**Kick-off: radial piston hydraulic wheel motor**

Our customers build farm, forestry and handling machines with a hydrostatic drive. They want a slow motor that carries one wheel and turns it directly, either way. The machine brakes elsewhere. We plan 3,000 a year, at a works cost of 1,500 euros or less.

**Performance**
- At least 5,500 N m at the wheel at 250 bar. Peaks reach 350 bar and must leave no lasting deformation.
- 50 rpm from a pump that gives 90 l/min.
- It must start under load from any wheel position.
- With both working lines open and 2 bar in the case, the wheel must turn freely for towing at up to 100 rpm.
- Wheel load 45 kN, in the plane of the wheel's mounting face.
- Life 8,000 hours at 30 rpm on average.

**Surroundings**
- Mud and slurry up to the hub.
- Mineral oil ISO VG 46, up to 85 °C. The drain line can put 8 bar in the case.

**Fixed interfaces**
- Wheel: pilot 220.7 mm, twelve M20 x 1.5 on a 275 mm circle.
- Chassis: pilot 325 mm, two opposite rows of five M20 bolts on a 380 mm circle, 15° apart.
- Working lines: SAE J518 code 62, 3/4 inch. Drain: G1/2.

**Room and mass**
- Wheel face to chassis face: 280 mm at most. Behind the chassis face: 150 mm.
- Across the axis: 470 mm along the bolt rows, but only 370 mm the other way.
- 150 kg at most with studs and nuts. It must hang from a crane with its axis about level.

**Service**
- Worn hydraulic parts must come out without disturbing the setting of the wheel bearings.

**Design reasoning**

**1. What the wheel asks of the oil**

5,500 N m at 250 bar needs 5,500 × 2π / 25 = 1,382 cm³ a turn before losses. The pump caps it at 90 / 50 = 1.8 litres. I aim between the two, so that friction and leakage each have a share.

The worst cases are 350 bar on the pistons, and 45 kN on the wheel ahead of its bearings. For some margin, the program states 50 kN on the wheel and 10 bar in the case.

**2. Many short strokes instead of one long one**

An eccentric shaft gives each piston one stroke a turn. Five pistons would then need 276 cm³ each, say 75 mm bore and 63 mm stroke. Each would push 110 kN, and the forces would not cancel on the shaft.

I choose a fixed cam ring with eight lobes round a turning block of ten pistons. Bore 40 and stroke 16 give 20.1 cm³; 80 strokes make 1,608 cm³ and an ideal 6,400 N m. Six lobes would give only 4,800. Ten lobes would put all ten pistons in step, with a dead point.

Ten on eight works as five opposed pairs, so radial forces cancel. At least four pistons push at any angle.

**3. The track and its rollers**

A piston pushes 1,257 mm² × 35 MPa = 44 kN at peak. Its 30 x 44 roller runs on crests of about 43 mm radius. Spread over 42 mm, the contact pressure is about 1,560 MPa at 250 bar and 1,840 at 350. Ring and rollers are therefore hardened 100Cr6, and the roller ends fall away by 0.02 to spare their edges.

The steepest slope is 32.5°, so the side force is 44 × tan 32.5° = 28 kN. A plain 40 mm bore would have to seal and carry this on one surface. I step it: 40 seals, and a 44 mm guide above carries the side force. On the steepest slope the roller's axis is still 2 mm inside the guide's end. Further out, with 18 kN still aside, it stands 3 mm beyond; how guide and skirt share that tilting load is still to be worked out.

The roller turns in a bought half bush, steel with bronze and PTFE. On 1,200 mm² it sees 37 MPa at peak, and about 43 on the slope.

**4. How close the bores can stand**

The bore floors lie 67.5 mm from the axis. Between neighbours, the web there is 2 × (67.5 sin 18° − 20.15 cos 18°) = 3.4 mm. A bore 4 mm larger would break through. The block is forged 42CrMo4, nitrided for the sliding bores.

Its involute spline has 42 teeth of module 2. At 8,960 N m the flanks carry 213 kN on about 5,900 mm², or 36 MPa if they share evenly.

**5. Feeding a turning block**

A cylindrical rotary valve needs a running gap at full pressure and cannot take up wear. I use a flat face: a floating distributor with sixteen 11.1 mm openings, two a lobe, pressed on the block.

Each pressure line acts on a step of about 2,340 mm², some 1.1 times the area that parts the faces. That gives 58 kN at 250 bar and 82 at 350. Eight springs add about 860 N for starting. At each dead centre a feed hole overlaps both openings by about 0.1 mm, so no oil is trapped; the price is a little leakage.

**6. Bearings that take wheel and valve thrust**

The distributor's thrust passes through block and shim into the inner bearing. On an 11° raceway, 58 kN of thrust makes 304 kN of roller load; on 29° it makes 120. So the inner bearing is the steep T7FC090, and the outer one a 33020.

Their cup backs face each other, which puts the pressure centres about 117 mm apart. The wheel load becomes about 67 kN on the outer bearing and 22 on the inner.

A shim sets the preload. Two half rings under the ends of the shaft's spline teeth hold it, and the block encloses them. The block lifts off without moving them. Stop pins keep the pistons in the lifted block.

**7. Keeping mud out and letting the wheel roll**

The outer bearing runs in grease behind a cassette seal and a labyrinth with 1 mm gaps. A lip seal between the bearings keeps the oil in.

Return pressure holds the rollers on the track while it exceeds case pressure, so the pistons need no springs. I have yet to ask the buyer for the charge pressure. With the lines open, case pressure seats the pistons on their floors, 1 mm clear of the crests.

**8. Housings that fit the frame**

A full 420 mm flange would not fit the 370 mm room. Two lugs on a 332 mm waist do.

Sixteen M16 screws clamp cover, cam ring and support. At 330 N m each gives about 103 kN. Valve thrust and case pressure take off about 130 kN in all. With friction of 0.1, the joint then holds about 150 kN against 62 from peak torque and 45 from the wheel load.

The cost aim decides the process. Cut from solid, the cover would start as 125 kg of iron. At 3,000 a year, cored sand castings in GJS-600 pay for their patterns.

**Making**

- Support and valve cover: sand cast with 1° of draft or more, then turned, milled, drilled and tapped. Straight drillings join the ports to turned galleries.
- End cover: sand cast GJL-300, faced and drilled.
- Shaft: forged 42CrMo4, turned, hobbed; lands and splines hardened, lands ground. A dish in its nose saves about 3 kg.
- Block: forged, turned, bored, broached, nitrided, ground; valve face lapped.
- Cam ring: turned from tube, drilled, milled, hardened; track ground and polished. Its hollows are wider than the roller, and the screws pass through its thick places.
- Pistons: turned 42CrMo4, cradles broached before nitriding.
- Rollers: turned, hardened, ground.
- Distributor: turned GJS-600, drilled, nitrided, lapped.
- Shim: turned C45, ground. Half rings: 42CrMo4, slit from one ring, hardened and ground as a pair.
- Springs coiled; nameplate laser cut.
- Bought: bearings, bushes, seals, screws, studs, nuts, pins, plug, rivets and grease fittings.

**Assembly**

1. Press studs, dirt seal and outer cone onto the shaft.
2. Press the cups and oil seal into the support; grease the outer bearing.
3. Join the two. Fit inner cone and shim, press down, and slide in the half rings.
4. Lay in the O-ring and pin the cam ring to the support.
5. Fit seals, bushes and rollers to the pistons, load the block, drive in the stop pins, and lower it onto the spline.
6. Put seals, springs and distributor into the valve cover; the timing screw sets its angle.
7. Bed the second O-ring, lower the cover, and tighten the screws crosswise.
8. Fit end cover, plug, plate, grease fittings and nuts. Test both ways.

**Check against the brief**

- 5,500 N m: to be tested; the ideal 6,400 leaves 14% for losses.
- 350 bar without lasting deformation: to be tested. The 3.4 mm web is the weak spot, with an estimated 385 MPa at its corner. The cam ring's 7 mm wall beside the screw holes is the next. Stress and fatigue of both must be calculated before release.
- 50 rpm from 90 l/min: the pistons take 80.4; leakage to be tested.
- Start from any position: at least four pistons push at every angle; breakaway under load to be tested.
- Free wheel at 100 rpm: 1 mm clear; to be tested.
- 45 kN and 8,000 hours: to be tested. The duty is 14.4 million turns; the inner bearing's estimated life is over 100 million. The outer one, under 67 kN, needs a dynamic rating of 67 × 14.4^0.3 = 149 kN, to be checked in the catalogue. Roller contact, the guide's mouth and the bushes (26 MPa at 0.45 m/s) may wear first; I must work out their lives before the design is released.
- Mud, 85 °C and 8 bar in the case: to be tested; the oil seal is rated for 10 bar.
- Wheel, chassis, port and drain interfaces: met; pilots 220.7 and 325 mm, twelve M20 x 1.5 on 275, two rows of five holes on 380 at 15°, code 62 3/4 inch, G1/2.
- Wheel face to chassis face: met, 254 mm of 280. Behind it: met, 131 mm of 150, to the screw heads.
- Across: met, 420 and 332 mm of 470 and 370.
- Mass: met, 135.5 kg of 150.
- Hanging level: an M12 thread for an eye bolt sits by the centre of mass; to be tested.
- Service: met; shim and half rings stay in place.
- 1,500 euros: not costed. Castings, catalogue bearings and straight drillings serve it, but only quotes for all pieces can settle it, and they are due before release.

design.py (build123d, millimetres) builds the pieces and their assembly, and ends with product, the parts list, where each made piece names the folder of its shop programs. Its other words: bodies: what moves as one, the first standing still; joins: how the copies of a body hold; joints: a tree, each at 0 in the pose drawn; holds_by: the pair that keeps a setting, or hand, or load; stops: copies that meet at the end of a range; followers: pushed along until they touch; springs: their two ends; order: each copy with the way it comes from, and how far; show: about six seconds of the product at work; stands: false if it is held, hung or bolted down; mounted: what a wall, door or bench holds; part_of: the larger machine; carries: the load of its use; yearly: how many are made in a year; spec: the ratings, loads, sizes and flows of such a product. Part 1 of 2:

FILE: design.py
"""Radial piston wheel motor: ten pistons on an eight-lobe cam, 1608 cm3 a turn, 6400 N m at 250 bar before losses."""
from math import acos, cos, degrees, dist, pi, radians, sin, tan

from build123d import *


PEAK_BAR, CASE_BAR, WHEEL_LOAD = 350, 10, 50000
EDGE, TIGHT = 1, 0.03  # usual chamfer; interference across a bearing seat, and a side on studs and rivets
STOCK, DRAFT = 3, 2  # of the castings
CARBIDE = 140  # point angle of carbide drills

# Wheel face: pilot and circle of ISO 4107, but with twelve studs
STUDS, STUD_CIRCLE, STUD_PHASE = 12, 275, 14
STUD_D, STUD_PITCH, STUD_L, STUD_THREAD_L = 20, 1.5, 77, 58
STUD_HEAD_D, STUD_HEAD_H = 30, 8
KNURL_D, KNURL_L = 21, 13  # the knurl is drawn plain, without the crests that rolling raises
NUT_AF, NUT_H, COLLAR_D, COLLAR_H = 30, 30, 46, 5  # collar nut, loose at the stud's end until a rim is fitted
FLANGE_R, FLANGE_T, WEB_R, WEB_STEP, WEB_TOP = 156, 14, 118, 2, 25
SPIGOT_R, SPIGOT_H, NOSE_R, NOSE_H = 220.7 / 2, 10, 94, 24
DISH_R, DISH_DEPTH = 86, 23
GUARD_R, GUARD_T, GUARD_H, GUARD_GAP = 87, 5, 8, 1  # labyrinth: a rim on the web runs round a lip on the support

# Tapered roller bearings ISO 355: bore, outside, overall width, cone width, cup width, contact angle
OUTER_BEARING = (100, 150, 39, 39, 32.5, 11)  # 33020, packed with grease
INNER_BEARING = (90, 175, 48, 45, 33, 29)  # T7FC090, steep for the distributor's thrust, in the case's oil
# Shaft seals on ISO 6194 seats: shaft, bore, width
DIRT_SEAL, OIL_SEAL, SEAL_TIGHT = (130, 160, 16), (95, 120, 12), 0.3
PULLER_R, PULLER_GAP = 57, 6  # the outer cone's back face stands free for a bearing separator

# Bearing support; heights from the end of its neck
SUPPORT_R, SUPPORT_H, RIM_H = 164, 145, 44
NECK_R, NECK_H, NECK_BLEND = 94.5, 68, 25
NOTCH_W, NOTCH_H, NOTCH_DEPTH, NOTCH_FLARE = 25, 12, 16, 22
OUTER_CUP_AT, OIL_SEAL_AT, INNER_CUP_AT = 53, 63, 82.5  # shoulders
SHOULDER, CASE_R, CASE_DEPTH = 7, 128, 18
SUMP = [(101, 132), (104, 100, 6), (121, 108, 6), (124, 132)]  # cast hollow that evens the wall
NIPPLE_AT, RELIEF_AT, GREASE_BORE = 56.5, 13, 5  # grease goes in behind the outer bearing and out in front of it
GREASE_D, GREASE_PITCH, GREASE_L, GREASE_SEAT_D, GREASE_SEAT_R = 10, 1, 5.5, 18, 93
GREASE_TAP, GREASE_DRILL = 7.5, 10
EYE_D, EYE_CORE, EYE_TAP, EYE_DRILL, EYE_AT = 12, 10.2, 24, 28, 130  # for an eye bolt ISO 3266, by the centre of mass

# Cam ring
CAM_R, CAM_T, LOBES = 163, 49, 8
TRACK_R, STROKE = 142, 16
RAMPS = ((0, 1), (0.6, -2), (0.8, -1))  # place on a slope, step in acceleration: flat crests, even flow and torque
SCREW_D, SCREW_L, SCREW_HOLE, SCREW_CIRCLE, SCREW_SPREAD = 16, 110, 17, 290, 5.7  # ISO 4762 M16, class 12.9, at 330 N m
SCREW_HEAD, SINK_D, SINK_DEPTH = (24, 16, 14, 9, 48), 26, 8  # head: across, high, socket, its depth, grooves of its knurl
RIDGE_R, RIDGE_H = 1.5, 0.15  # the knurl under its paint
SCREW_TAP, SCREW_DRILL, TAP_DRILL_D = 33, 38, 14
CAM_PIN_D, CAM_PIN_L, CAM_PIN_R, CAM_PIN_ANGLE, CAM_PIN_DEPTH = 8, 70, 152, 10, 12  # ISO 8752
CAM_RING, END_RING = (300, 2.5), (110, 2.5)  # metric O-rings, bore and cord
# The cam O-rings' grooves run between track and screws, which stay dry: radius, angle and bend of a lobe's corners
CAM_GROOVE = ((133.5, -15, 12), (169, 0, 36), (133.5, 15, 12))
FACE_GROOVE_W, FACE_GROOVE_DEPTH = 3.4, 1.9

# Involute splines, centred on their flanks, and the shaft's retainer; heights from the wheel face
MODULE, TEETH, PRESSURE_ANGLE, BACKLASH = 2, 42, 25, 0.12  # 25 degrees for the hob's sake in place of ISO 4156's 30
SHAFT_L, SHAFT_NECK_R = 233, 37
SHIM_R, SPLIT_R, SPLIT_T, SPLIT_GAP, SPLIT_PLAY = 57, 50, 11.5, 4, 0.15
PRELOAD = 0.04  # each shim is ground so much thicker than its measured room, and clamps bearings and half rings

# Cylinder block; radii from the shaft's axis
PISTONS, BORE, GUIDE_D, PISTON_PLAY = 10, 40, 44, 0.04  # the bore seals, and the wider guide takes the side force
BLOCK_R, BLOCK_T, BORE_FLOOR = 125, 62, 67.5
BORE_END, LEAD_IN = 91, 25  # lead-in for the piston seal, ISO 7425-1
GUIDE_END, MOUTH_RELIEF = 122, 0.4  # the guide's mouth is eased, so that its edge carries nothing
RUN_OUT_D, RUN_OUT_W = 40.3, 2  # undercut that wheel and piston overrun into
RECESS_W, RECESS_L, RECESS_CORNER, RECESS_FLOOR = 32.5, 44.4, 3.5, 93  # roller guides; their floor clears a seated piston's shell
WELL_D, WELL_FLOOR, FEED_R = 14, 54, 56
FEED_D = 11.1  # 0.1 of underlap, so that no cylinder is ever shut
LAND_W, LAND_H = 17, 2.5  # valve face
STOP_D, STOP_L, STOP_AT, STOP_ASIDE, STOP_TIP = 3, 24, 96.5, 14.5, 10.5  # ISO 8752, standing proud for pliers
LIFT_D, LIFT_CORE, LIFT_TAP, LIFT_DRILL, LIFT_R = 8, 6.8, 15, 19, 110  # two lifting threads

# Piston unit; heights from the roller's axis
ROLLER_D, ROLLER_L, ROLLER_FACE_D = 30, 44, 25
CROWN, CROWN_L = 0.02, 6  # relief of the roller's ends
SHELL_T, SHELL_PLAY, SHELL_L = 1.5, 0.04, 43.6
SKIRT, GUIDE_L, ARM_H, LIP_D = 42.5, 13.5, 5, 30.4  # the lips keep shell and roller in the cradle
SEAL_ROOT_D, SEAL_W, SEAL_AT, SEAL_SQUEEZE = 32.5, 3.2, 2, 0.6  # piston seal groove ISO 7425-1
SLOT_W, SLOT_FLOOR, OVERRUN = 4, 10, 0.5  # out of the cam, the slot's end meets the stop pin 1 beyond full stroke

# Valve cover; heights from its cam face
LUG_R, WAIST_R, LUG_ANGLE, LUG_CORNER, LUG_UNDER, LUG_TOP = 210, 166, 31.5, 16, 5, 26
LUG_HOLES, LUG_HOLE_D, LUG_CIRCLE, LUG_STEP = 5, 22, 380, 15
PILOT_R, DECK, PILOT_CHAMFER, PILOT_RELIEF = 162.5, 40, 3, 2
TOWER_R, COVER_H, FOOT_BLEND = 98, 127, 16
FLUTES, FLUTE_R, FLUTE_ROOT, FLUTE_FOOT, FLUTE_BLEND = 10, 24, 86, 60, 14
PAD_Y, PAD_TOP, PAD_DRAFT, PORT_FACE = 103, 107, 5, 108
# Blocks cast on the deck: width, from y, to y, corner radius, top, draft, edge radius, blend
PORT_BLOCK = (226, 45, PORT_FACE + 2 * STOCK, 10, PAD_TOP, DRAFT, 6, 2)
NAME_PAD = (88, 0, -PAD_Y, 10, PAD_TOP - 5, PAD_DRAFT, 3, 4)
NAME_LEDGE = (42, 0, 2 - PAD_Y, 10, PAD_TOP + 1, PAD_DRAFT, 2, 1.5)
SPARE_BOSS = (33, 0, -145, 15, DECK + 19, PAD_DRAFT, 2, 4)
PORT_D, PORT_X, PORT_AT, PORT_DEPTH = 19, 37.5, 80, 14  # SAE J518 code 62 flange port 3/4
PORT_BOLTS, PORT_BOLT_D, PORT_CORE, PORT_TAP, PORT_DRILL = (50.8, 23.8), 10, 8.5, 18, 22
DUCT_D, DUCTS = 15, ((-PORT_X, -35, 52), (PORT_X, 3, 51))  # A and B: place, slope, length
DRAIN_X, DRAIN_Y, DRAIN_BORE = 90, 77, 12  # drain and filler
G_D, G_PITCH, G_CORE, G_TAP, G_DRILL, G_SEAT_D = 20.96, 1.814, 19, 18, 22, 34  # ISO 228 G1/2
G_SEAT_AT, PORT_FACE_H, PLUG = PAD_TOP - 2, 66, (14, 27, 5, 10, 8)  # plug: length, then as a screw's head
STEPS = ((70.5, 42), (65, 75), (59, 107))  # distributor bores, radius and top: 1.1 x the area that parts the valve faces
GALLERY_R, GALLERY_H = (79, 71), 16
GLANDS, GLAND_W, GLAND_DEPTH, CORD, BACKUP_T = (31, 66, 98), 7.6, 2.8, 3.5, 1.4

# Distributor; heights from its valve face
SLEEVE_PLAY, SLEEVE_BORE_R, FLOAT, WAIST_ROOT = 0.08, 30, 1.5, 50
SLEEVE_HOLLOW = [(42, 0), (42, 50), (SLEEVE_BORE_R, 62)]
CROSS_D, VENT_D, VENT_AT = 10, 4, 5
SPRING_D, SPRING_WIRE, SPRING_COILS, SPRING_FREE = 12, 1.8, 7, 33
SPRING_R, POCKET_D, POCKET_DEPTH = 39.5, 12.5, 24
# A shoulder screw ISO 7379 times the distributor, and keeps it in the lifted cover
LOCK_D, LOCK_L, LOCK_THREAD, LOCK_THREAD_L, LOCK_HEAD = 12, 20, 10, 16, (18, 9, 6, 4.5)
LOCK_R, LOCK_SUNK, LOCK_CORE, LOCK_TAP, LOCK_DRILL = 41, 9.5, 8.5, 28.5, 32  # in the distributor
LOCK_HOLE_D, LOCK_SINK_D, LOCK_SINK = 12.1, 19, 12  # in the cover, with 1 free under the head

# End cover and nameplate
END_PLATE_T, END_H, END_HUB_R, END_BOSS_R, END_BLEND, END_LIP = 7.5, 20, 65, 13.5, 15, 1
END_DIMPLE_R, END_DIMPLE_DEPTH, END_FILLET, END_STOCK = 38, 2, 3, 2
END_CIRCLE, END_ANGLES = 170, (72, 108, 216, 324)
BOLT_L, BOLT_AF, BOLT_HEAD_H = 45, 24, 10  # ISO 4017 M16
BOLT_TAP, BOLT_DRILL = 28, 32
PLATE_W, PLATE_H, PLATE_T, PLATE_CORNER, PLATE_AT = 63, 31, 0.5, 2, 82
RIVET_PITCH, RIVET_D, RIVET_L, RIVET_HEAD_D, RIVET_HOLE = (57, 25), 2.5, 6, 4.6, 3.1  # ISO 8746

WHEEL_Z, SUPPORT_Z = STUD_L - FLANGE_T, 97
CAM_Z = SUPPORT_Z + SUPPORT_H
BLOCK_Z, COVER_Z = CAM_Z + CAM_T / 2, CAM_Z + CAM_T
OUTER_Z, INNER_Z = SUPPORT_Z + OUTER_CUP_AT - OUTER_BEARING[2], SUPPORT_Z + INNER_CUP_AT + INNER_BEARING[2]
SPLIT_Z, VALVE_Z, END_Z = BLOCK_Z - BLOCK_T / 2, BLOCK_Z + BLOCK_T / 2 + LAND_H, COVER_Z + COVER_H

# Sizes and places that follow
SHIM_T, FREEWHEEL_R = SPLIT_Z - INNER_Z + PRELOAD, BORE_FLOOR + SKIRT  # case pressure seats the pistons, clear of the cam
HUB_TOP, SPLINE_FROM = OUTER_Z - WHEEL_Z, SPLIT_Z + SPLIT_T - WHEEL_Z
SPLINE_R, SPLINE_TIP = MODULE * TEETH / 2, MODULE * (TEETH + 2) / 2
SPLINE_BORE_R, STUD_NECK_R = SPLINE_R - 0.6 * MODULE, KNURL_D / 2 + TIGHT
SHIM_BORE_R, SPLIT_BORE_R, KEEPER_R = (r + SPLIT_PLAY for r in (INNER_BEARING[0] / 2, SHAFT_NECK_R, SPLIT_R))
BLOCK_SPLINE = (SPLINE_BORE_R - 0.1, SPLINE_TIP + 0.3, 0)
JOURNALS = ((DIRT_SEAL[0] / 2, HUB_TOP - PULLER_GAP), (PULLER_R, HUB_TOP), ((OUTER_BEARING[0] + TIGHT) / 2, HUB_TOP + OUTER_BEARING[3]),
            (OIL_SEAL[0] / 2, SUPPORT_Z + INNER_CUP_AT - WHEEL_Z), ((INNER_BEARING[0] + TIGHT) / 2, INNER_Z + 3 - WHEEL_Z))
LEAD_IN_R = BORE / 2 + (RECESS_FLOOR - BORE_END) * tan(radians(LEAD_IN))
SLOT_ENDS = (STOP_AT - (TRACK_R - ROLLER_D / 2) - OVERRUN, STOP_AT - FREEWHEEL_R)
SLEEVE = [(r - SLEEVE_PLAY / 2, COVER_Z + top - FLOAT - VALVE_Z) for r, top in STEPS]
SLEEVE_H, CROSS_AT = SLEEVE[2][1], SLEEVE[0][1] + FLOAT + GALLERY_H / 2
SPRING_L, SHELL_R = POCKET_DEPTH + FLOAT, ROLLER_D / 2 + SHELL_PLAY
SPRING_Z, LOBE = VALVE_Z + SLEEVE_H - POCKET_DEPTH, 360 / LOBES
A_ANGLES, B_ANGLES = ([LOBE * (k + side / 4) for k in range(LOBES)] for side in (-1, 1))
PISTON_ANGLES = [360 / PISTONS * k for k in range(PISTONS)]
DISPLACEMENT = PISTONS * LOBES * STROKE * pi * BORE**2 / 4000
UP = (Align.CENTER, Align.CENTER, Align.MIN)
DOWN = (Align.CENTER, Align.CENTER, Align.MAX)


def polar(r, angle):
    return r * cos(radians(angle)), r * sin(radians(angle))


STUD_XY = [polar(STUD_CIRCLE / 2, STUD_PHASE + 360 / STUDS * k) for k in range(STUDS)]
SCREW_XY = [polar(SCREW_CIRCLE / 2, LOBE * (k + 0.5) + side * SCREW_SPREAD) for k in range(LOBES) for side in (-1, 1)]
CAM_PIN_XY = [polar(CAM_PIN_R, CAM_PIN_ANGLE + side) for side in (0, 180)]
LUG_XY = [polar(LUG_CIRCLE / 2, side + LUG_STEP * (k - LUG_HOLES // 2)) for side in (0, 180) for k in range(LUG_HOLES)]
BOLT_XY = [polar(END_CIRCLE / 2, a) for a in END_ANGLES]
DRAIN_XY = [(-DRAIN_X, DRAIN_Y), (DRAIN_X, DRAIN_Y)]
SPRING_XY = [polar(SPRING_R, a) for a in A_ANGLES]
LOCK_XY = polar(LOCK_R, B_ANGLES[0])
STOP_XY = [tuple(Vector(STOP_AT, -STOP_ASIDE).rotate(Axis.Z, a))[:2] for a in PISTON_ANGLES]
LIFT_XY = [polar(LIFT_R, a) for a in (90, 270)]
NIPPLE_PLANE, RELIEF_PLANE = (Plane((0, GREASE_SEAT_R, z), z_dir=(0, 1, 0)) for z in (NIPPLE_AT, RELIEF_AT))
GREASE_DEPTH = GREASE_SEAT_R - OUTER_BEARING[1] / 2 + SHOULDER + EDGE
PORT_PLANE = Plane((0, PORT_FACE, PORT_AT), x_dir=(1, 0, 0), z_dir=(0, 1, 0))
PLATE_PLANE = Plane((0, (PLATE_AT - DECK) * tan(radians(PAD_DRAFT)) - PAD_Y, PLATE_AT), x_dir=(1, 0, 0), z_dir=(0, *polar(1, 180 - PAD_DRAFT)))
PORT_BOLT_XY = [(x + i * PORT_BOLTS[0] / 2, k * PORT_BOLTS[1] / 2) for x in (-PORT_X, PORT_X) for i in (-1, 1) for k in (-1, 1)]
RIVET_XY = [(x * RIVET_PITCH[0] / 2, y * RIVET_PITCH[1] / 2) for x, y in ((-1, -1), (1, -1), (1, 1), (-1, 1))]


def roller_radius(angle):
    """From the shaft's axis to a roller's: from a crest the piston speeds up gently, and slows down briskly in the valley."""
    u = abs(angle % LOBE / (LOBE / 2) - 1)
    lift, full = (sum(step * max(x - start, 0) ** 2 for start, step in RAMPS) for x in (u, 1))
    return TRACK_R - ROLLER_D / 2 - STROKE * (1 - lift / full)


def track_point(angle, reach):
    """Where the roller at that angle touches the cam."""
    before, centre, after = (Vector(polar(roller_radius(a), a)) for a in (angle - 0.01, angle, angle + 0.01))
    point = centre + (after - before).normalized().cross(Vector(0, 0, 1)) * reach
    return point.X, point.Y


def track_arcs(reach=ROLLER_D / 2):
    """The track as arcs through three points, twenty to a lobe."""
    return [[track_point(LOBE * (k + part) / 20, reach) for part in (0, 0.5, 1)] for k in range(20 * LOBES)]


def cam_groove_corners(aside=0):
    """Corners (x, y, bend) of the cam O-ring's line, or of one that runs so far outside it."""
    points = [Vector(polar(r, LOBE * k + a)) for k in range(LOBES) for r, a, _ in CAM_GROOVE]
    corners = []
    for k, (*_, bend) in enumerate(CAM_GROOVE * LOBES):
        before, after = (points[k] - points[k - 1]).normalized(), (points[(k + 1) % len(points)] - points[k]).normalized()
        point = points[k] + (before + after).cross(Vector(0, 0, 1)) * aside / (1 + before.dot(after))
        corners.append((point.X, point.Y, bend + (aside if before.cross(after).Z > 0 else -aside)))
    return corners


def rounded(corners):
    """A polygon of (x, y) or (x, y, blend radius)."""
    with BuildSketch() as section:
        Polygon(*[p[:2] for p in corners], align=None)
        for x, y, blend in (p for p in corners if len(p) == 3):
            fillet(section.vertices().sort_by_distance((x, y, 0))[0], blend)
    return section.sketch


def cam_groove():
    with BuildPart() as groove:
        with BuildSketch():
            add(rounded(cam_groove_corners(FACE_GROOVE_W / 2)))
            add(rounded(cam_groove_corners(-FACE_GROOVE_W / 2)), mode=Mode.SUBTRACT)
        extrude(amount=FACE_GROOVE_DEPTH)
    return groove.part


def spline_flanks(root, tip, thicker):
    """Three points on each involute flank, in order round the shaft."""
    base = SPLINE_R * cos(radians(PRESSURE_ANGLE))
    involute = lambda r: tan(acos(base / r)) - acos(base / r)
    half = lambda r: degrees((pi * MODULE / 2 + thicker) / (2 * SPLINE_R) + involute(SPLINE_R) - involute(r))
    return [[polar(r, 360 / TEETH * k - side * half(r)) for r in (root, SPLINE_R, tip)[::side]] for k in range(TEETH) for side in (1, -1)]


def spline_section(root, tip, thicker):
    flanks = spline_flanks(root, tip, thicker)
    with BuildSketch() as section:
        with BuildLine():
            for flank, following in zip(flanks, flanks[1:] + flanks[:1]):
                ThreePointArc(*flank)
                Line(flank[-1], following[0])
        make_face()
    return section.sketch


def turned(points):
    """A half section of (r, z) or (r, z, blend radius), revolved about Z."""
    with BuildPart() as body:
        with BuildSketch(Plane.XZ):
            add(rounded(points))
        revolve(axis=Axis.Z)
    return body.part


def band(inner, outer, low, high):
    return [(inner, low), (outer, low), (outer, high), (inner, high)]


END_GROOVE = band((sum(END_RING) - FACE_GROOVE_W) / 2, (sum(END_RING) + FACE_GROOVE_W) / 2, COVER_H - FACE_GROOVE_DEPTH, COVER_H)


def point_length(d, angle=CARBIDE):
    return d / 2 / tan(radians(angle / 2))


def drilled(d, depth, thread_d=0, thread_depth=0, point=118):
    """A blind hole down from z = 0 with its point, and its thread if it is tapped."""
    mouth = [(thread_d / 2, 0), (thread_d / 2, -thread_depth), (d / 2, -thread_depth)] if thread_d else [(d / 2, 0)]
    return turned([(0, 0), *mouth, (d / 2, -depth), (0, -depth - point_length(d, point))])


def shaft_profile(stock=0):
    """The shaft's outside from nose to spline; stock lies on the ground lands and the cone's shoulder."""
    points = [(NOSE_R, -NOSE_H), (SPIGOT_R, -SPIGOT_H), (SPIGOT_R, 0, EDGE), (FLANGE_R - EDGE, 0), (FLANGE_R, EDGE),
              (FLANGE_R, FLANGE_T - EDGE), (FLANGE_R - EDGE, FLANGE_T), (WEB_R, FLANGE_T),
              (WEB_R - WEB_STEP, FLANGE_T + WEB_STEP), (GUARD_R + GUARD_T, WEB_TOP), (GUARD_R + GUARD_T, WEB_TOP + GUARD_H),
              (GUARD_R, WEB_TOP + GUARD_H), (GUARD_R, WEB_TOP, EDGE)]
    for r, top in JOURNALS:
        r, top = r + stock * (top > HUB_TOP), top + stock * (top == HUB_TOP)
        points += [(r, points[-1][1], EDGE), (r, top - 2 * EDGE), (r - EDGE, top)]
    return points + [(SHAFT_NECK_R, points[-1][1], 2.5), (SHAFT_NECK_R, SPLINE_FROM, EDGE), (SPLINE_TIP, SPLINE_FROM),
                     (SPLINE_TIP, SHAFT_L - MODULE), (SPLINE_TIP - MODULE, SHAFT_L), (0, SHAFT_L)]


DISH = [(0, DISH_DEPTH - NOSE_H), (DISH_R - DISH_DEPTH, DISH_DEPTH - NOSE_H), (DISH_R, -NOSE_H)]


def make_shaft():
    with BuildPart() as shaft:
        add(turned(DISH + shaft_profile()))
        with BuildSketch(Plane.XY.offset(SPLINE_FROM)):
            Circle(SPLINE_TIP + MODULE)
            add(spline_section(SPLINE_R - 1.25 * MODULE, SPLINE_TIP + 0.1, -BACKLASH), mode=Mode.SUBTRACT)
        extrude(amount=SHAFT_L - SPLINE_FROM, mode=Mode.SUBTRACT)
        with Locations(*STUD_XY):
            Hole(KNURL_D / 2)
    return shaft.part


def make_wheel_stud():
    neck, shank, head = STUD_NECK_R, STUD_D / 2, STUD_HEAD_D / 2
    return turned([(0, -STUD_L), (shank - STUD_PITCH, -STUD_L), (shank, STUD_PITCH - STUD_L), (shank, -KNURL_L - EDGE),
                   (neck, -KNURL_L), (neck, 0), (head, 0), (head, STUD_HEAD_H, EDGE), (0, STUD_HEAD_H)])


def support_outside(stock=0, neck_end=0):
    slope, rim = tan(radians(DRAFT)), SUPPORT_H - RIM_H
    root = NECK_R + NECK_H * slope
    return [(NECK_R + neck_end * slope, neck_end), (root, NECK_H, NECK_BLEND), (SUPPORT_R + stock, rim + stock * (rim - NECK_H) / (SUPPORT_R - root))]


SUPPORT_LIP = [(GUARD_R - GUARD_GAP, -GUARD_H), (GUARD_R - GUARD_GAP, 0)]


def support_bore():
    """From the wheel's end the seats of dirt seal and outer cup, from the cam's those of oil seal and inner cup; each has a lead-in."""
    dirt, outer, oil, inner = DIRT_SEAL[1] / 2, (OUTER_BEARING[1] - TIGHT) / 2, OIL_SEAL[1] / 2, (INNER_BEARING[1] - TIGHT) / 2
    seat = lambda r, mouth, floor: [(r + EDGE, mouth), (r, mouth + (2 if floor > mouth else -2) * EDGE), (r, floor)]
    front, waist, back, floor = OUTER_CUP_AT - OUTER_BEARING[4] - 2 * EDGE, OUTER_CUP_AT + SHOULDER, OIL_SEAL_AT + OIL_SEAL[2] + 2 * EDGE, SUPPORT_H - CASE_DEPTH
    wheel_end = [*seat(dirt, -GUARD_H, front), *seat(outer, front, OUTER_CUP_AT), (outer - SHOULDER, OUTER_CUP_AT), (outer - SHOULDER, waist)]
    cam_end = [(CASE_R, SUPPORT_H), (CASE_R, floor), *seat(inner, floor, INNER_CUP_AT), (inner - SHOULDER, INNER_CUP_AT), (inner - SHOULDER, back),
               *seat(oil, back, OIL_SEAL_AT), (oil - SHOULDER, OIL_SEAL_AT), (oil - SHOULDER, waist)]
    return wheel_end, cam_end


def support_notch():
    """The cast notch in the rim."""
    with BuildPart() as notch:
        with BuildSketch(Plane.XY.offset(SUPPORT_H - RIM_H + NOTCH_H)):
            with Locations((0, -SUPPORT_R)):
                RectangleRounded(NOTCH_W, 2 * NOTCH_DEPTH, 5)
        extrude(amount=-RIM_H, taper=-NOTCH_FLARE)
        fillet(notch.edges().group_by(Axis.Z)[-1], 3)
    return notch.part


def make_bearing_support():
    wheel_end, cam_end = support_bore()
    with BuildPart() as support:
        add(turned(SUPPORT_LIP + support_outside() + [(SUPPORT_R, SUPPORT_H - EDGE), (SUPPORT_R - EDGE, SUPPORT_H)] + cam_end + wheel_end[::-1]))
        add([support_notch(), turned(SUMP), Pos(0, 0, SUPPORT_H - FACE_GROOVE_DEPTH) * cam_groove()], mode=Mode.SUBTRACT)
        with Locations(NIPPLE_PLANE, RELIEF_PLANE):
            Cylinder(GREASE_SEAT_D / 2, NECK_BLEND, align=UP, mode=Mode.SUBTRACT)
            add(drilled(GREASE_D - GREASE_PITCH, GREASE_DRILL, GREASE_D, GREASE_TAP, CARBIDE), mode=Mode.SUBTRACT)
            Hole(GREASE_BORE / 2, GREASE_DEPTH)
        with Locations(Plane((0, SUPPORT_R, EYE_AT), z_dir=(0, 1, 0))):
            add(drilled(EYE_CORE, EYE_DRILL, EYE_D, EYE_TAP, CARBIDE), mode=Mode.SUBTRACT)
        with Locations((0, 0, SUPPORT_H)):
            with Locations(*SCREW_XY):
                add(drilled(TAP_DRILL_D, SCREW_DRILL, SCREW_D, SCREW_TAP, CARBIDE), mode=Mode.SUBTRACT)
            with Locations(*CAM_PIN_XY):
                add(drilled(CAM_PIN_D, CAM_PIN_DEPTH, point=CARBIDE), mode=Mode.SUBTRACT)
    return support.part


CAM_RIM = [(CAM_R - EDGE / 2, 0), (CAM_R, EDGE / 2), (CAM_R, CAM_T - EDGE / 2), (CAM_R - EDGE / 2, CAM_T)]


def make_cam_ring():
    with BuildPart() as cam:
        add(turned([(0, 0), *CAM_RIM, (0, CAM_T)]))
        with BuildSketch():
            with BuildLine():
                for arc in track_arcs():
                    ThreePointArc(*arc)
            make_face()
        extrude(amount=CAM_T, mode=Mode.SUBTRACT)
        with Locations(*SCREW_XY):
            Hole(SCREW_HOLE / 2)
        with Locations(*CAM_PIN_XY):
            Hole(CAM_PIN_D / 2)
    return cam.part


def cylinder_profile():
    """From the floor: run-out, bore, the seal's lead-in, and the guide with its eased mouth."""
    r, guide = BORE / 2, GUIDE_D / 2
    return [(RUN_OUT_D / 2, BORE_FLOOR), (RUN_OUT_D / 2, BORE_FLOOR + RUN_OUT_W), (r, BORE_FLOOR + RUN_OUT_W), (r, BORE_END),
            (LEAD_IN_R, RECESS_FLOOR), (guide, RECESS_FLOOR), (guide, GUIDE_END), (guide + MOUTH_RELIEF, BLOCK_R)]


KEEPER = [(KEEPER_R + EDGE, 0), (KEEPER_R, EDGE), (KEEPER_R, SPLIT_T + EDGE), (SPLINE_BORE_R + 3 * EDGE, SPLIT_T + EDGE),
          (SPLINE_BORE_R, SPLIT_T + 3 * EDGE)]  # the block's recess round the half rings, and the splines' lead-in


def make_cylinder_block():
    side = BLOCK_T / 2
    with BuildPart() as block:
        add(turned([*[(r, z - side) for r, z in KEEPER[::-1]], (BLOCK_R - EDGE, -side), (BLOCK_R, EDGE - side),
                    (BLOCK_R, side - EDGE), (BLOCK_R - EDGE, side), (SPLINE_BORE_R, side)]))
        add(turned(band(FEED_R - LAND_W / 2, FEED_R + LAND_W / 2, side, side + LAND_H)))
        extrude(spline_section(*BLOCK_SPLINE), amount=side, both=True, mode=Mode.SUBTRACT)
        cylinders = [Plane.YZ.rotated((0, 0, a)) for a in PISTON_ANGLES]
        with Locations(*cylinders):
            add(turned([(0, BORE_FLOOR), *cylinder_profile(), (0, BLOCK_R)]), mode=Mode.SUBTRACT)
            with Locations((0, 0, BLOCK_R)):
                add(drilled(WELL_D, BLOCK_R - WELL_FLOOR), mode=Mode.SUBTRACT)
        with BuildSketch(*[c.offset(RECESS_FLOOR) for c in cylinders]):
            RectangleRounded(RECESS_W, RECESS_L, RECESS_CORNER)
        extrude(amount=BLOCK_R - RECESS_FLOOR, mode=Mode.SUBTRACT)
        with Locations((0, 0, side + LAND_H)), PolarLocations(FEED_R, PISTONS):
            add(drilled(FEED_D, side + LAND_H), mode=Mode.SUBTRACT)
        with Locations((0, 0, side)):
            with Locations(*STOP_XY):
                Hole(STOP_D / 2, side - STOP_TIP)
            with Locations(*LIFT_XY):
                add(drilled(LIFT_CORE, LIFT_DRILL, LIFT_D, LIFT_TAP), mode=Mode.SUBTRACT)
    return block.part


def piston_profile(stock=0):
    """Skirt and head, from the foot; the arms' tips are bevelled clear of the cam's slopes."""
    r, head = ((d - PISTON_PLAY) / 2 + stock for d in (BORE, GUIDE_D))
    return [(r - EDGE / 2, -SKIRT), (r, EDGE - SKIRT), (r, r - head - GUIDE_L), (head, -GUIDE_L), (head, ARM_H / 2), (head - 4 * EDGE, ARM_H)]


def make_piston():
    with BuildPart() as piston:
        add(turned([(0, -SKIRT), *piston_profile(), (0, ARM_H)]))
        add(turned(band(SEAL_ROOT_D / 2, BORE, SEAL_AT - SKIRT, SEAL_AT + SEAL_W - SKIRT)), mode=Mode.SUBTRACT)
        with BuildSketch(Plane.YZ):
            Circle(SHELL_R + SHELL_T)
            Rectangle(BORE, BORE, align=(Align.CENTER, Align.MAX), mode=Mode.INTERSECT)
            Circle(LIP_D / 2)
        extrude(amount=BORE, both=True, mode=Mode.SUBTRACT)
        with BuildSketch(Plane.YZ.offset(SLOT_FLOOR)):
            SlotCenterPoint((STOP_ASIDE, sum(SLOT_ENDS) / 2), (STOP_ASIDE, SLOT_ENDS[1]), SLOT_W)
        extrude(amount=BORE, mode=Mode.SUBTRACT)
    return piston.part


def make_bearing_shell():  # steel back, sintered bronze and PTFE as one wall
    with BuildPart() as shell:
        add(turned(band(SHELL_R, SHELL_R + SHELL_T, -BORE, BORE)), rotation=(0, -90, 0))
        Cylinder(SHELL_L / 2, BORE, align=DOWN, mode=Mode.INTERSECT)
    return shell.part


def roller_flank():
    """Straight in the middle, and falling away in a curve toward each end."""
    end = [(ROLLER_D / 2 - CROWN * (k / 3) ** 2, ROLLER_L / 2 - EDGE - CROWN_L * (1 - k / 3)) for k in range(4)]
    return [(r, -z) for r, z in end[::-1]] + end


def make_roller():
    face, end = ROLLER_FACE_D / 2, ROLLER_L / 2
    return turned([(0, -end), (face, -end), *roller_flank(), (face, end), (0, end)])


def make_shim():
    return turned(band(SHIM_BORE_R, SHIM_R, 0, SHIM_T))


def make_half_ring():
    """Its chamfers lead it under the shaft's shoulder and into the block's recess."""
    with BuildPart() as half:
        add(turned(band(SPLIT_BORE_R, SPLIT_R, 0, SPLIT_T)))
        chamfer(half.edges().filter_by(GeomType.CIRCLE).group_by(Axis.Z)[-1], EDGE)
        split(bisect_by=Plane.YZ.offset(SPLIT_GAP / 2))
    return half.part


def sleeve_profile(stock=0):
    """The distributor's three steps, each with a lead-in for its seal."""
    points = [(0, 0)]
    for r, top in SLEEVE:
        points += [(r + stock, points[-1][1]), (r + stock, top - 2 * EDGE), (r + stock - EDGE, top)]
    return points[1:]


def make_distributor():
    waist = SLEEVE[1][1]
    with BuildPart() as sleeve:
        add(turned(sleeve_profile() + [(SLEEVE_BORE_R, SLEEVE_H)] + SLEEVE_HOLLOW[::-1]))
        add(turned(band(WAIST_ROOT, STEPS[1][0], waist, waist + GALLERY_H)), mode=Mode.SUBTRACT)
        for angles, depth in ((A_ANGLES, CROSS_AT + CROSS_D / 2), (B_ANGLES, waist + EDGE)):
            with Locations(*[polar(FEED_R, a) for a in angles]):
                add(drilled(FEED_D, depth, point=CARBIDE), rotation=(180, 0, 0), mode=Mode.SUBTRACT)
        with Locations(*[Plane((*polar(STEPS[1][0], a), CROSS_AT), z_dir=polar(1, a)) for a in A_ANGLES]):
            Cylinder(CROSS_D / 2, STEPS[1][0] - FEED_R, align=DOWN, mode=Mode.SUBTRACT)
        with Locations(Plane((0, 0, VENT_AT), z_dir=(1, 0, 0))):
            Cylinder(VENT_D / 2, STEPS[0][0], align=UP, mode=Mode.SUBTRACT)
        with Locations((0, 0, SLEEVE_H)):
            with Locations(*SPRING_XY):
                Hole(POCKET_D / 2, POCKET_DEPTH)
            with Locations(LOCK_XY):
                Hole(LOCK_D / 2, LOCK_SUNK)
                add(drilled(LOCK_CORE, LOCK_DRILL, LOCK_THREAD, LOCK_TAP, CARBIDE), mode=Mode.SUBTRACT)
    return sleeve.part


def make_spring():  # a coil, drawn as a tube of its fitted length
    return turned(band(SPRING_D / 2 - SPRING_WIRE, SPRING_D / 2, 0, SPRING_L))


def lug_outline(stock):
    """Two arcs on a diamond whose sides touch the waist."""
    lean = LUG_ANGLE + degrees(acos(WAIST_R / LUG_R))
    x, y = WAIST_R / cos(radians(lean)), WAIST_R / sin(radians(lean))
    with BuildSketch() as lugs:
        Polygon((x, 0), (0, y), (-x, 0), (0, -y), align=None)
        fillet(lugs.vertices().group_by(Axis.X)[1], WAIST_R)
        Circle(LUG_R + stock, mode=Mode.INTERSECT)
        fillet([v for v in lugs.vertices() if abs(v.X) > WAIST_R and abs(v.Y) > 1], LUG_CORNER)
    return lugs.sketch


def cast_pad(width, near, far, corner, top, draft, edge):
    """A drafted block that stands on the cover's deck, from y = near to far."""
    with BuildPart() as pad:
        with BuildSketch(Plane.XY.offset(DECK)), Locations((0, (near + far) / 2)):
            RectangleRounded(width, abs(far - near), corner)
        extrude(amount=top - DECK, taper=draft)
        fillet(pad.edges().group_by(Axis.Z)[-1], edge)
    return pad.part


def cover_casting():
    """The valve cover's outside as cast: pilot, fluted tower, port block, name pad with its ledge, spare boss and lugs."""
    top, rim, parting = COVER_H + STOCK, PILOT_R + STOCK - EDGE, LUG_UNDER - STOCK
    tower_r = lambda z: TOWER_R + (COVER_H - z) * tan(radians(DRAFT))
    with BuildPart() as flute:
        for z, r, root in ((FLUTE_FOOT, FLUTE_R / 3, tower_r(FLUTE_FOOT) + 0.2), (top + STOCK, FLUTE_R + EDGE, FLUTE_ROOT - EDGE)):
            with BuildSketch(Plane.XY.offset(z)), Locations((root + r, 0)):
                Circle(r)
        loft()
    with BuildPart() as casting:
        add(turned([(0, -STOCK), (CAM_R + 2, -STOCK), (CAM_R + 2.5, parting), (rim, DECK),
                    (tower_r(DECK), DECK, FOOT_BLEND), (tower_r(top), top), (0, top)]))
        with PolarLocations(0, FLUTES, 180 / FLUTES):
            add(flute.part, mode=Mode.SUBTRACT)
        fillet([e for e in casting.edges(Select.NEW) if e.center().Z < COVER_H], FLUTE_BLEND)
        for *sizes, blend in (PORT_BLOCK, NAME_PAD, NAME_LEDGE, SPARE_BOSS):
            add(cast_pad(*sizes))
            fillet(casting.edges(Select.NEW), blend)
        with BuildSketch(Plane.XY.offset(parting)):
            add(lug_outline(STOCK))
        extrude(amount=LUG_TOP + STOCK - parting, taper=DRAFT / 2)
    return casting.part


COVER_OUTSIDE = [(CAM_R, 0), (CAM_R + EDGE / 2, EDGE / 2), (CAM_R + EDGE / 2, LUG_UNDER), (LUG_R, LUG_UNDER), (LUG_R, LUG_TOP),
                 (PILOT_R - EDGE, LUG_TOP), (PILOT_R - EDGE, LUG_TOP + EDGE), (PILOT_R, LUG_TOP + PILOT_RELIEF),
                 (PILOT_R, DECK - PILOT_CHAMFER), (PILOT_R - PILOT_CHAMFER - EDGE / 2, DECK + EDGE / 2)]


def cover_bore():
    """Room for the block, then the distributor's three bores, up to the ledge that its springs bear on."""
    points = [(CASE_R, 0), (CASE_R, CASE_DEPTH)]
    for r, top in STEPS:
        points += [(r, points[-1][1]), (r, top)]
    return points + [(SLEEVE_BORE_R, points[-1][1]), (SLEEVE_BORE_R, COVER_H)]


def cover_grooves():
    """Galleries A and B, the glands of the three seals beside them, and that of the end cover's O-ring."""
    galleries = [band(r - EDGE, outer, top, top + GALLERY_H) for (_, top), (r, _), outer in zip(STEPS, STEPS[1:], GALLERY_R)]
    glands = [band(r - EDGE, r + GLAND_DEPTH, z - GLAND_W / 2, z + GLAND_W / 2) for (r, _), z in zip(STEPS, GLANDS)]
    return galleries + glands + [END_GROOVE]


def make_valve_cover():
    with BuildPart() as cover:
        add(cover_casting())
        add(turned(COVER_OUTSIDE + [(COVER_OUTSIDE[-1][0], COVER_H)] + cover_bore()[::-1]), mode=Mode.INTERSECT)
        add([cam_groove(), *[turned(groove) for groove in cover_grooves()]], mode=Mode.SUBTRACT)
        with Locations(*LUG_XY):
            Hole(LUG_HOLE_D / 2)
        with Locations((0, 0, DECK + STOCK)), Locations(*SCREW_XY):
            Cylinder(SINK_D / 2, SINK_DEPTH + STOCK, align=DOWN, mode=Mode.SUBTRACT)
            Hole(SCREW_HOLE / 2)
        with Locations(*CAM_PIN_XY):
            add(drilled(CAM_PIN_D, CAM_PIN_DEPTH), rotation=(180, 0, 0), mode=Mode.SUBTRACT)
        with Locations((0, 0, COVER_H)):
            with Locations(*BOLT_XY):
                add(drilled(TAP_DRILL_D, BOLT_DRILL, SCREW_D, BOLT_TAP), mode=Mode.SUBTRACT)
            with Locations(LOCK_XY):
                CounterBoreHole(LOCK_HOLE_D / 2, LOCK_SINK_D / 2, LOCK_SINK)
        with Locations(PORT_PLANE):
            Box(2 * PILOT_R, PORT_FACE_H, 2 * STOCK + EDGE, align=UP, mode=Mode.SUBTRACT)
            with Locations((-PORT_X, 0), (PORT_X, 0)):
                add(drilled(PORT_D, PORT_DEPTH), mode=Mode.SUBTRACT)
            with Locations(*PORT_BOLT_XY):
                add(drilled(PORT_CORE, PORT_DRILL, PORT_BOLT_D, PORT_TAP), mode=Mode.SUBTRACT)
            for x, slope, length in DUCTS:
                with Locations((x, 0)):
                    add(drilled(DUCT_D, length), rotation=(-slope, 0, 0), mode=Mode.SUBTRACT)
        with Locations((0, 0, G_SEAT_AT)), Locations(*DRAIN_XY):
            Cylinder(G_SEAT_D / 2, COVER_H, align=UP, mode=Mode.SUBTRACT)
            add(drilled(G_CORE, G_DRILL, G_D, G_TAP), mode=Mode.SUBTRACT)
            Hole(DRAIN_BORE / 2)
        with Locations(PLATE_PLANE), Locations(*RIVET_XY):
            add(drilled(RIVET_D, RIVET_L + EDGE), mode=Mode.SUBTRACT)
    return cover.part


def end_cover_casting():
    """A plate that follows the tower's flutes, with a raised hub and an arm to each screw."""
    base, plate_t, height = Plane.XY.offset(-END_STOCK), END_STOCK + END_PLATE_T, END_H + 2 * END_STOCK
    with BuildPart() as casting:
        with BuildSketch(base) as hub:
            Circle(END_HUB_R)
            x, y = BOLT_XY[0]
            RectangleRounded(2 * (x + END_BOSS_R), y + END_BOSS_R, END_BOSS_R, align=(Align.CENTER, Align.MIN))
            for x, y in BOLT_XY[2:]:
                SlotCenterPoint((x / 2, y / 2), (x, y), 2 * END_BOSS_R)
            fillet([v for v in hub.vertices() if abs(Vector(v).length - END_HUB_R) < 0.1 and abs(v.Y) > 1], END_BLEND)
        extrude(amount=height, taper=DRAFT)
        with BuildSketch(base):
            offset(hub.sketch_local, END_FILLET + EDGE / 2)
        extrude(amount=plate_t)
        fillet(casting.edges(Select.NEW).group_by(Axis.Z)[-1], END_FILLET)
        with BuildSketch(base) as rim:
            Circle(TOWER_R + END_LIP)
            with PolarLocations(FLUTE_ROOT + END_LIP + FLUTE_R, FLUTES, 180 / FLUTES):
                Circle(FLUTE_R, mode=Mode.SUBTRACT)
            fillet([v for v in rim.vertices() if abs(v.Y) > 1], FLUTE_BLEND)
        extrude(amount=height, taper=DRAFT, mode=Mode.INTERSECT)
        with BuildPart() as plate:
            extrude(rim.sketch, plate_t, taper=DRAFT)
            fillet(plate.edges().group_by(Axis.Z)[-1], END_FILLET / 2)
        with Locations((0, 0, END_H - END_DIMPLE_DEPTH)):
            Cone(END_DIMPLE_R - END_DIMPLE_DEPTH, END_DIMPLE_R + END_STOCK, END_DIMPLE_DEPTH + END_STOCK, align=UP, mode=Mode.SUBTRACT)
    return casting.part


def make_end_cover():
    with BuildPart() as cover:
        add(end_cover_casting())
        Cylinder(PILOT_R, END_H, align=UP, mode=Mode.INTERSECT)
        with Locations(*BOLT_XY):
            Hole(SCREW_HOLE / 2)
    return cover.part


def make_nameplate():
    with BuildPart() as plate:
        with BuildSketch():
            RectangleRounded(PLATE_W, PLATE_H, PLATE_CORNER)
            with Locations(*RIVET_XY):
                Circle(RIVET_HOLE / 2, mode=Mode.SUBTRACT)
        extrude(amount=PLATE_T)
    return plate.part


def raceway(bore, outside, cup_w, angle):
    """The cup's track: its radius at the narrow and at the wide end."""
    wide = outside / 2 - (outside - bore) / 20
    return wide - cup_w * tan(radians(angle)), wide


def make_cup(bore, outside, width, cone_w, cup_w, angle):
    narrow, wide = raceway(bore, outside, cup_w, angle)
    return turned([(wide, width - cup_w), (outside / 2, width - cup_w), (outside / 2, width, 1.5), (narrow, width)])


def make_cone(bore, outside, width, cone_w, cup_w, angle):
    """The inner ring with its rollers and cage, standing on its back face."""
    (narrow, wide), rib = raceway(bore, outside, cup_w, angle), bore / 2 + (outside - bore) / 4
    return turned([(bore / 2, 0, 2), (rib, 0), (wide - 0.03, width - cup_w), (narrow - 0.03, width),
                   (narrow - 6, cone_w), (bore / 2, cone_w)])


def make_oil_seal(shaft, bore, width):  # without steel case and garter spring
    """A lip seal, open toward +Z."""
    lip, case = shaft / 2, (bore + SEAL_TIGHT) / 2
    return turned([(lip + 1, 0), (case, 0), (case, width), (case - 3, width), (case - 3, 3), (lip + 4, 3),
                   (lip + 4, width - 1), (lip + 1, width - 1), (lip - 0.4, width - 3)])


def make_dirt_seal(shaft, bore, width):  # without steel case and garter spring
    """The cassette's fixed part: two lips run on the sleeve's barrel, and a third on its flange."""
    lip, case = shaft / 2 + 2, (bore + SEAL_TIGHT) / 2
    return turned([(lip - 0.3, 4), (lip + 4, 5), (lip + 7, 1.2), (lip + 8, 4), (case - 2, 4), (case - 2, 1.5), (case, 1.5), (case, width, 1),
                   (case - 3, width), (case - 3, 8), (lip + 4, 8), (lip + 4, width - 1), (lip + 1, width - 1), (lip - 0.3, width - 3), (lip + 2, 7)])


def make_dirt_seal_sleeve(shaft, bore, width):  # its rubber-lined bore is drawn as steel
    r, flange = shaft / 2 - TIGHT, bore / 2 - 2.5
    return turned([(r, 0, 2), (flange, 0), (flange, 1.5), (shaft / 2 + 2, 1.5), (shaft / 2 + 2, width), (r, width)])


def make_piston_seal():  # PTFE ring and its O-ring as one rubber ring
    """Drawn free: the groove's root squeezes its rubber."""
    return turned(band(SEAL_ROOT_D / 2 - SEAL_SQUEEZE, BORE / 2, 0.45, SEAL_W - 0.45))


def make_backup_ring(r):
    with BuildPart() as ring:
        add(turned(band(r, r + GLAND_DEPTH, -BACKUP_T / 2, BACKUP_T / 2)))
        with Locations((0, r)):
            Box(0.3, 4 * GLAND_DEPTH, 4 * BACKUP_T, rotation=(0, 60, 0), mode=Mode.SUBTRACT)  # scarf joint
    return ring.part


def make_o_ring(bore, cord):
    with BuildPart() as ring:
        Torus((bore + cord) / 2, cord / 2)
    return ring.part


def make_cam_o_ring():
    """A plain O-ring, as it lies in its lobed groove."""
    line = rounded(cam_groove_corners()).wire()
    with BuildPart() as ring:
        with BuildSketch(Plane(line @ 0, z_dir=line % 0)):
            Circle(CAM_RING[1] / 2)
        sweep(path=line)
    return ring.part


def make_spring_pin(d, length):  # drawn closed to its hole and without its slot; free, it is 0.3 to 0.5 larger
    return turned([(0.3 * d, 0), (0.45 * d, 0), (d / 2, d / 4), (d / 2, length - d / 4), (0.45 * d, length), (0.3 * d, length)])


def hexagon(across, height):
    """A hexagon from z = 0, its top corners chamfered."""
    with BuildPart() as head:
        with BuildSketch():
            RegularPolygon(across / 2, 6, major_radius=False)
        extrude(amount=height)
        Cone(0.48 * across + height / tan(radians(30)), 0.48 * across, height, align=UP, mode=Mode.INTERSECT)
    return head.part


def make_wheel_nut():  # its captive washer is drawn fast
    with BuildPart() as nut:
        add(hexagon(NUT_AF, NUT_H))
        add(turned([(0, 0), (COLLAR_D / 2, 0, EDGE), (COLLAR_D / 2, COLLAR_H), (0.6 * NUT_AF, 2 * COLLAR_H), (0, 2 * COLLAR_H)]))
        Hole(STUD_D / 2)
        Cylinder(STUD_D / 2 + STUD_PITCH, COLLAR_H, align=UP, mode=Mode.SUBTRACT)
    return nut.part


def make_hexagon_screw():
    with BuildPart() as screw:
        add(hexagon(BOLT_AF, BOLT_HEAD_H))
        Cylinder(SCREW_D / 2, BOLT_L, align=DOWN)
    return screw.part


def make_socket_screw(d, length, head_d, head_h, socket, socket_depth, knurl=0):
    with BuildPart() as screw:
        add(turned([(0, -length), (d / 2, -length), (d / 2, 0), (head_d / 2, 0), (head_d / 2, head_h, 1.5), (0, head_h)]))
        with BuildSketch(Plane.XY.offset(head_h)):
            RegularPolygon(socket / 2, 6, major_radius=False)
        extrude(amount=-socket_depth, mode=Mode.SUBTRACT)
        if knurl:
            with PolarLocations(head_d / 2 + RIDGE_R - RIDGE_H, knurl, 180 / knurl):
                Cylinder(RIDGE_R, head_h, align=UP, mode=Mode.SUBTRACT)
    return screw.part


def make_timing_screw():
    with BuildPart() as screw:
        add(make_socket_screw(LOCK_D - 0.04, LOCK_L, *LOCK_HEAD))  # the shoulder is ground to f9
        Cylinder(LOCK_THREAD / 2, LOCK_L + LOCK_THREAD_L, align=DOWN)
    return screw.part


def make_grease_fitting(top):  # without its ball, spring and passage
    with BuildPart() as fitting:
        add([hexagon(11, 3), turned([(0, 3), *top, (0, top[-1][1])])])
        Cylinder(GREASE_D / 2, GREASE_L, align=DOWN)
    return fitting.part


NIPPLE_TOP, RELIEF_TOP = [(4, 3), (2.4, 6), (3.25, 7.5), (2, 10)], [(4, 3), (4, 7, 1)]


def make_drive_rivet():  # plain shank; its grooves stand 0.2 over the hole
    shank, head = (RIVET_D + 2 * TIGHT) / 2, RIVET_HEAD_D / 2
    return turned([(0, -RIVET_L), (shank, -RIVET_L), (shank, 0), (head, 0), (head, 1.6, 1.5), (0, 1.6)])

if __name__ == "__main__":
    FLIP = Rot(180, 0, 0)
    cover_at = Pos(0, 0, COVER_Z)
    units = [Plane((*polar(roller_radius(a), a), BLOCK_Z), x_dir=(0, 0, 1), z_dir=polar(1, a)).location for a in PISTON_ANGLES]
    backups = [[cover_at * Pos(0, 0, z + side * (GLAND_W - BACKUP_T) / 2) for side in (-1, 1)] for z in GLANDS]
    stud, nut, half_ring, spring = make_wheel_stud(), make_wheel_nut(), make_half_ring(), make_spring()
    piston, shell, roller, piston_seal = make_piston(), make_bearing_shell(), make_roller(), make_piston_seal()
    screw, bolt, rivet = make_socket_screw(SCREW_D, SCREW_L, *SCREW_HEAD), make_hexagon_screw(), make_drive_rivet()
    stop_pin, cam_pin, cam_o_ring = make_spring_pin(STOP_D, STOP_L), make_spring_pin(CAM_PIN_D, CAM_PIN_L), make_cam_o_ring()
    o_rings, backup_rings = [make_o_ring(2 * r, CORD) for r, _ in STEPS], [make_backup_ring(r) for r, _ in STEPS]
    assembly = Compound(children=[
        Pos(0, 0, SUPPORT_Z) * make_bearing_support(),  # Bearing support-1
        Pos(0, 0, SUPPORT_Z) * NIPPLE_PLANE.location * make_grease_fitting(NIPPLE_TOP),  # Grease nipple-1
        Pos(0, 0, SUPPORT_Z) * RELIEF_PLANE.location * make_grease_fitting(RELIEF_TOP),  # Grease relief-1
        Pos(0, 0, WHEEL_Z + WEB_TOP) * make_dirt_seal(*DIRT_SEAL),  # Dirt seal-1
        Pos(0, 0, WHEEL_Z + WEB_TOP) * make_dirt_seal_sleeve(*DIRT_SEAL),  # Dirt seal sleeve-1
        Pos(0, 0, SUPPORT_Z + OIL_SEAL_AT) * make_oil_seal(*OIL_SEAL),  # Oil seal-1
        Pos(0, 0, OUTER_Z) * make_cup(*OUTER_BEARING),  # Outer bearing cup-1
        Pos(0, 0, OUTER_Z) * make_cone(*OUTER_BEARING),  # Outer bearing cone-1
        Pos(0, 0, INNER_Z) * FLIP * make_cup(*INNER_BEARING),  # Inner bearing cup-1
        Pos(0, 0, INNER_Z) * FLIP * make_cone(*INNER_BEARING),  # Inner bearing cone-1
        Pos(0, 0, WHEEL_Z) * make_shaft(),  # Shaft-1
        *[Pos(*xy, STUD_L) * stud for xy in STUD_XY],  # Wheel stud
        *[Pos(*xy, NUT_H) * FLIP * nut for xy in STUD_XY],  # Wheel nut
        Pos(0, 0, SPLIT_Z - SHIM_T) * make_shim(),  # Shim-1
        *[Pos(0, 0, SPLIT_Z) * Rot(0, 0, a) * half_ring for a in (0, 180)],  # Half ring
        Pos(0, 0, BLOCK_Z) * make_cylinder_block(),  # Cylinder block-1
        *[unit * piston for unit in units],  # Piston
        *[unit * Pos(0, 0, SEAL_AT - SKIRT) * piston_seal for unit in units],  # Piston seal
        *[unit * shell for unit in units],  # Bearing shell
        *[unit * Rot(0, 90, 0) * roller for unit in units],  # Roller
        *[Pos(*xy, BLOCK_Z + STOP_TIP) * stop_pin for xy in STOP_XY],  # Stop pin
        Pos(0, 0, CAM_Z) * make_cam_ring(),  # Cam ring-1
        *[Pos(0, 0, BLOCK_Z + side * (CAM_T + FACE_GROOVE_DEPTH) / 2) * cam_o_ring for side in (-1, 1)],  # Cam O-ring
        *[Pos(*xy, BLOCK_Z - CAM_PIN_L / 2) * cam_pin for xy in CAM_PIN_XY],  # Cam pin
        Pos(0, 0, VALVE_Z) * make_distributor(),  # Distributor-1
        *[Pos(*xy, SPRING_Z) * spring for xy in SPRING_XY],  # Spring
        cover_at * make_valve_cover(),  # Valve cover-1
        cover_at * Pos(0, 0, GLANDS[0]) * o_rings[0],  # Large O-ring-1
        cover_at * Pos(0, 0, GLANDS[1]) * o_rings[1],  # Middle O-ring-1
        cover_at * Pos(0, 0, GLANDS[2]) * o_rings[2],  # Small O-ring-1
        *[place * backup_rings[0] for place in backups[0]],  # Large back-up ring
        *[place * backup_rings[1] for place in backups[1]],  # Middle back-up ring
        *[place * backup_rings[2] for place in backups[2]],  # Small back-up ring
        Pos(*LOCK_XY, VALVE_Z + SLEEVE_H - LOCK_SUNK + LOCK_L) * make_timing_screw(),  # Timing screw-1
        *[cover_at * Pos(*xy, DECK - SINK_DEPTH) * screw for xy in SCREW_XY],  # Housing screw
        cover_at * Pos(*DRAIN_XY[1], G_SEAT_AT) * make_socket_screw(G_D, *PLUG),  # Filler plug-1
        Pos(0, 0, END_Z - FACE_GROOVE_DEPTH / 2) * make_o_ring(*END_RING),  # End O-ring-1
        Pos(0, 0, END_Z) * make_end_cover(),  # End cover-1
        *[Pos(*xy, END_Z + END_H) * bolt for xy in BOLT_XY],  # End screw
        cover_at * PLATE_PLANE.location * make_nameplate(),  # Nameplate-1
        *[cover_at * PLATE_PLANE.location * Pos(*xy, PLATE_T) * rivet for xy in RIVET_XY],  # Drive rivet
    ])


def copies(name, count):
    return [f"{name}-{k + 1}" for k in range(count)]


def made(name, material, finish):
    return {name: {"folder": name.lower().replace(" ", "_"), "material": material, "finish": finish}}


def thread(male, d, pitch, xy, start, end):
    return {"male": male, "d": d, "pitch": pitch, "from": [*xy, start], "to": [*xy, end]}


def under_piston(k):
    return [*polar(BORE_FLOOR - WELL_D / 2, PISTON_ANGLES[k]), BLOCK_Z]


def put(names, way, travel):
    return {"put": [names] if isinstance(names, str) else names, "from": list(way), "travel": travel}


YELLOW, IRON, ABOVE, BELOW = "#d28a1e paint", "ductile iron GJS-600", (0, 0, 1), (0, 0, -1)
UNITS = [(k + 1, a, (*polar(1, a), 0), (*polar(roller_radius(a), a), BLOCK_Z)) for k, a in enumerate(PISTON_ANGLES)]
PORT_A, PORT_B = (Vector(x, PORT_FACE, COVER_Z + PORT_AT) for x, *_ in DUCTS)
DRAIN = Vector(*DRAIN_XY[0], COVER_Z + G_SEAT_AT)
SIZES = ("Large", "Middle", "Small")
TRACK_L = sum(dist(start, middle) + dist(middle, end) for start, middle, end in track_arcs())
pieces = {  # pilots, lug faces, port faces, threads and insides of the painted pieces stay bare
    **made("Bearing support", IRON, YELLOW), **made("Valve cover", IRON, YELLOW), **made("End cover", "cast iron GJL-300", YELLOW),
    **made("Cam ring", "bearing steel 100Cr6", YELLOW), **made("Shaft", "alloy steel 42CrMo4", YELLOW),
    **made("Cylinder block", "alloy steel 42CrMo4", "steel"), **made("Distributor", IRON, "cast iron"),
    **made("Piston", "alloy steel 42CrMo4", "steel"), **made("Roller", "bearing steel 100Cr6", "steel"),
    **made("Shim", "steel C45", "steel"), **made("Half ring", "alloy steel 42CrMo4", "steel"),
    **made("Spring", "spring steel", "steel"), **made("Nameplate", "aluminium 5052-H32", "aluminium"),
    **{f"Outer bearing {ring}": {"bought": "tapered roller bearing 33020, 100 x 150 x 39", "finish": "steel"} for ring in ("cup", "cone")},
    **{f"Inner bearing {ring}": {"bought": "tapered roller bearing T7FC090, 90 x 175 x 48", "finish": "steel"} for ring in ("cup", "cone")},
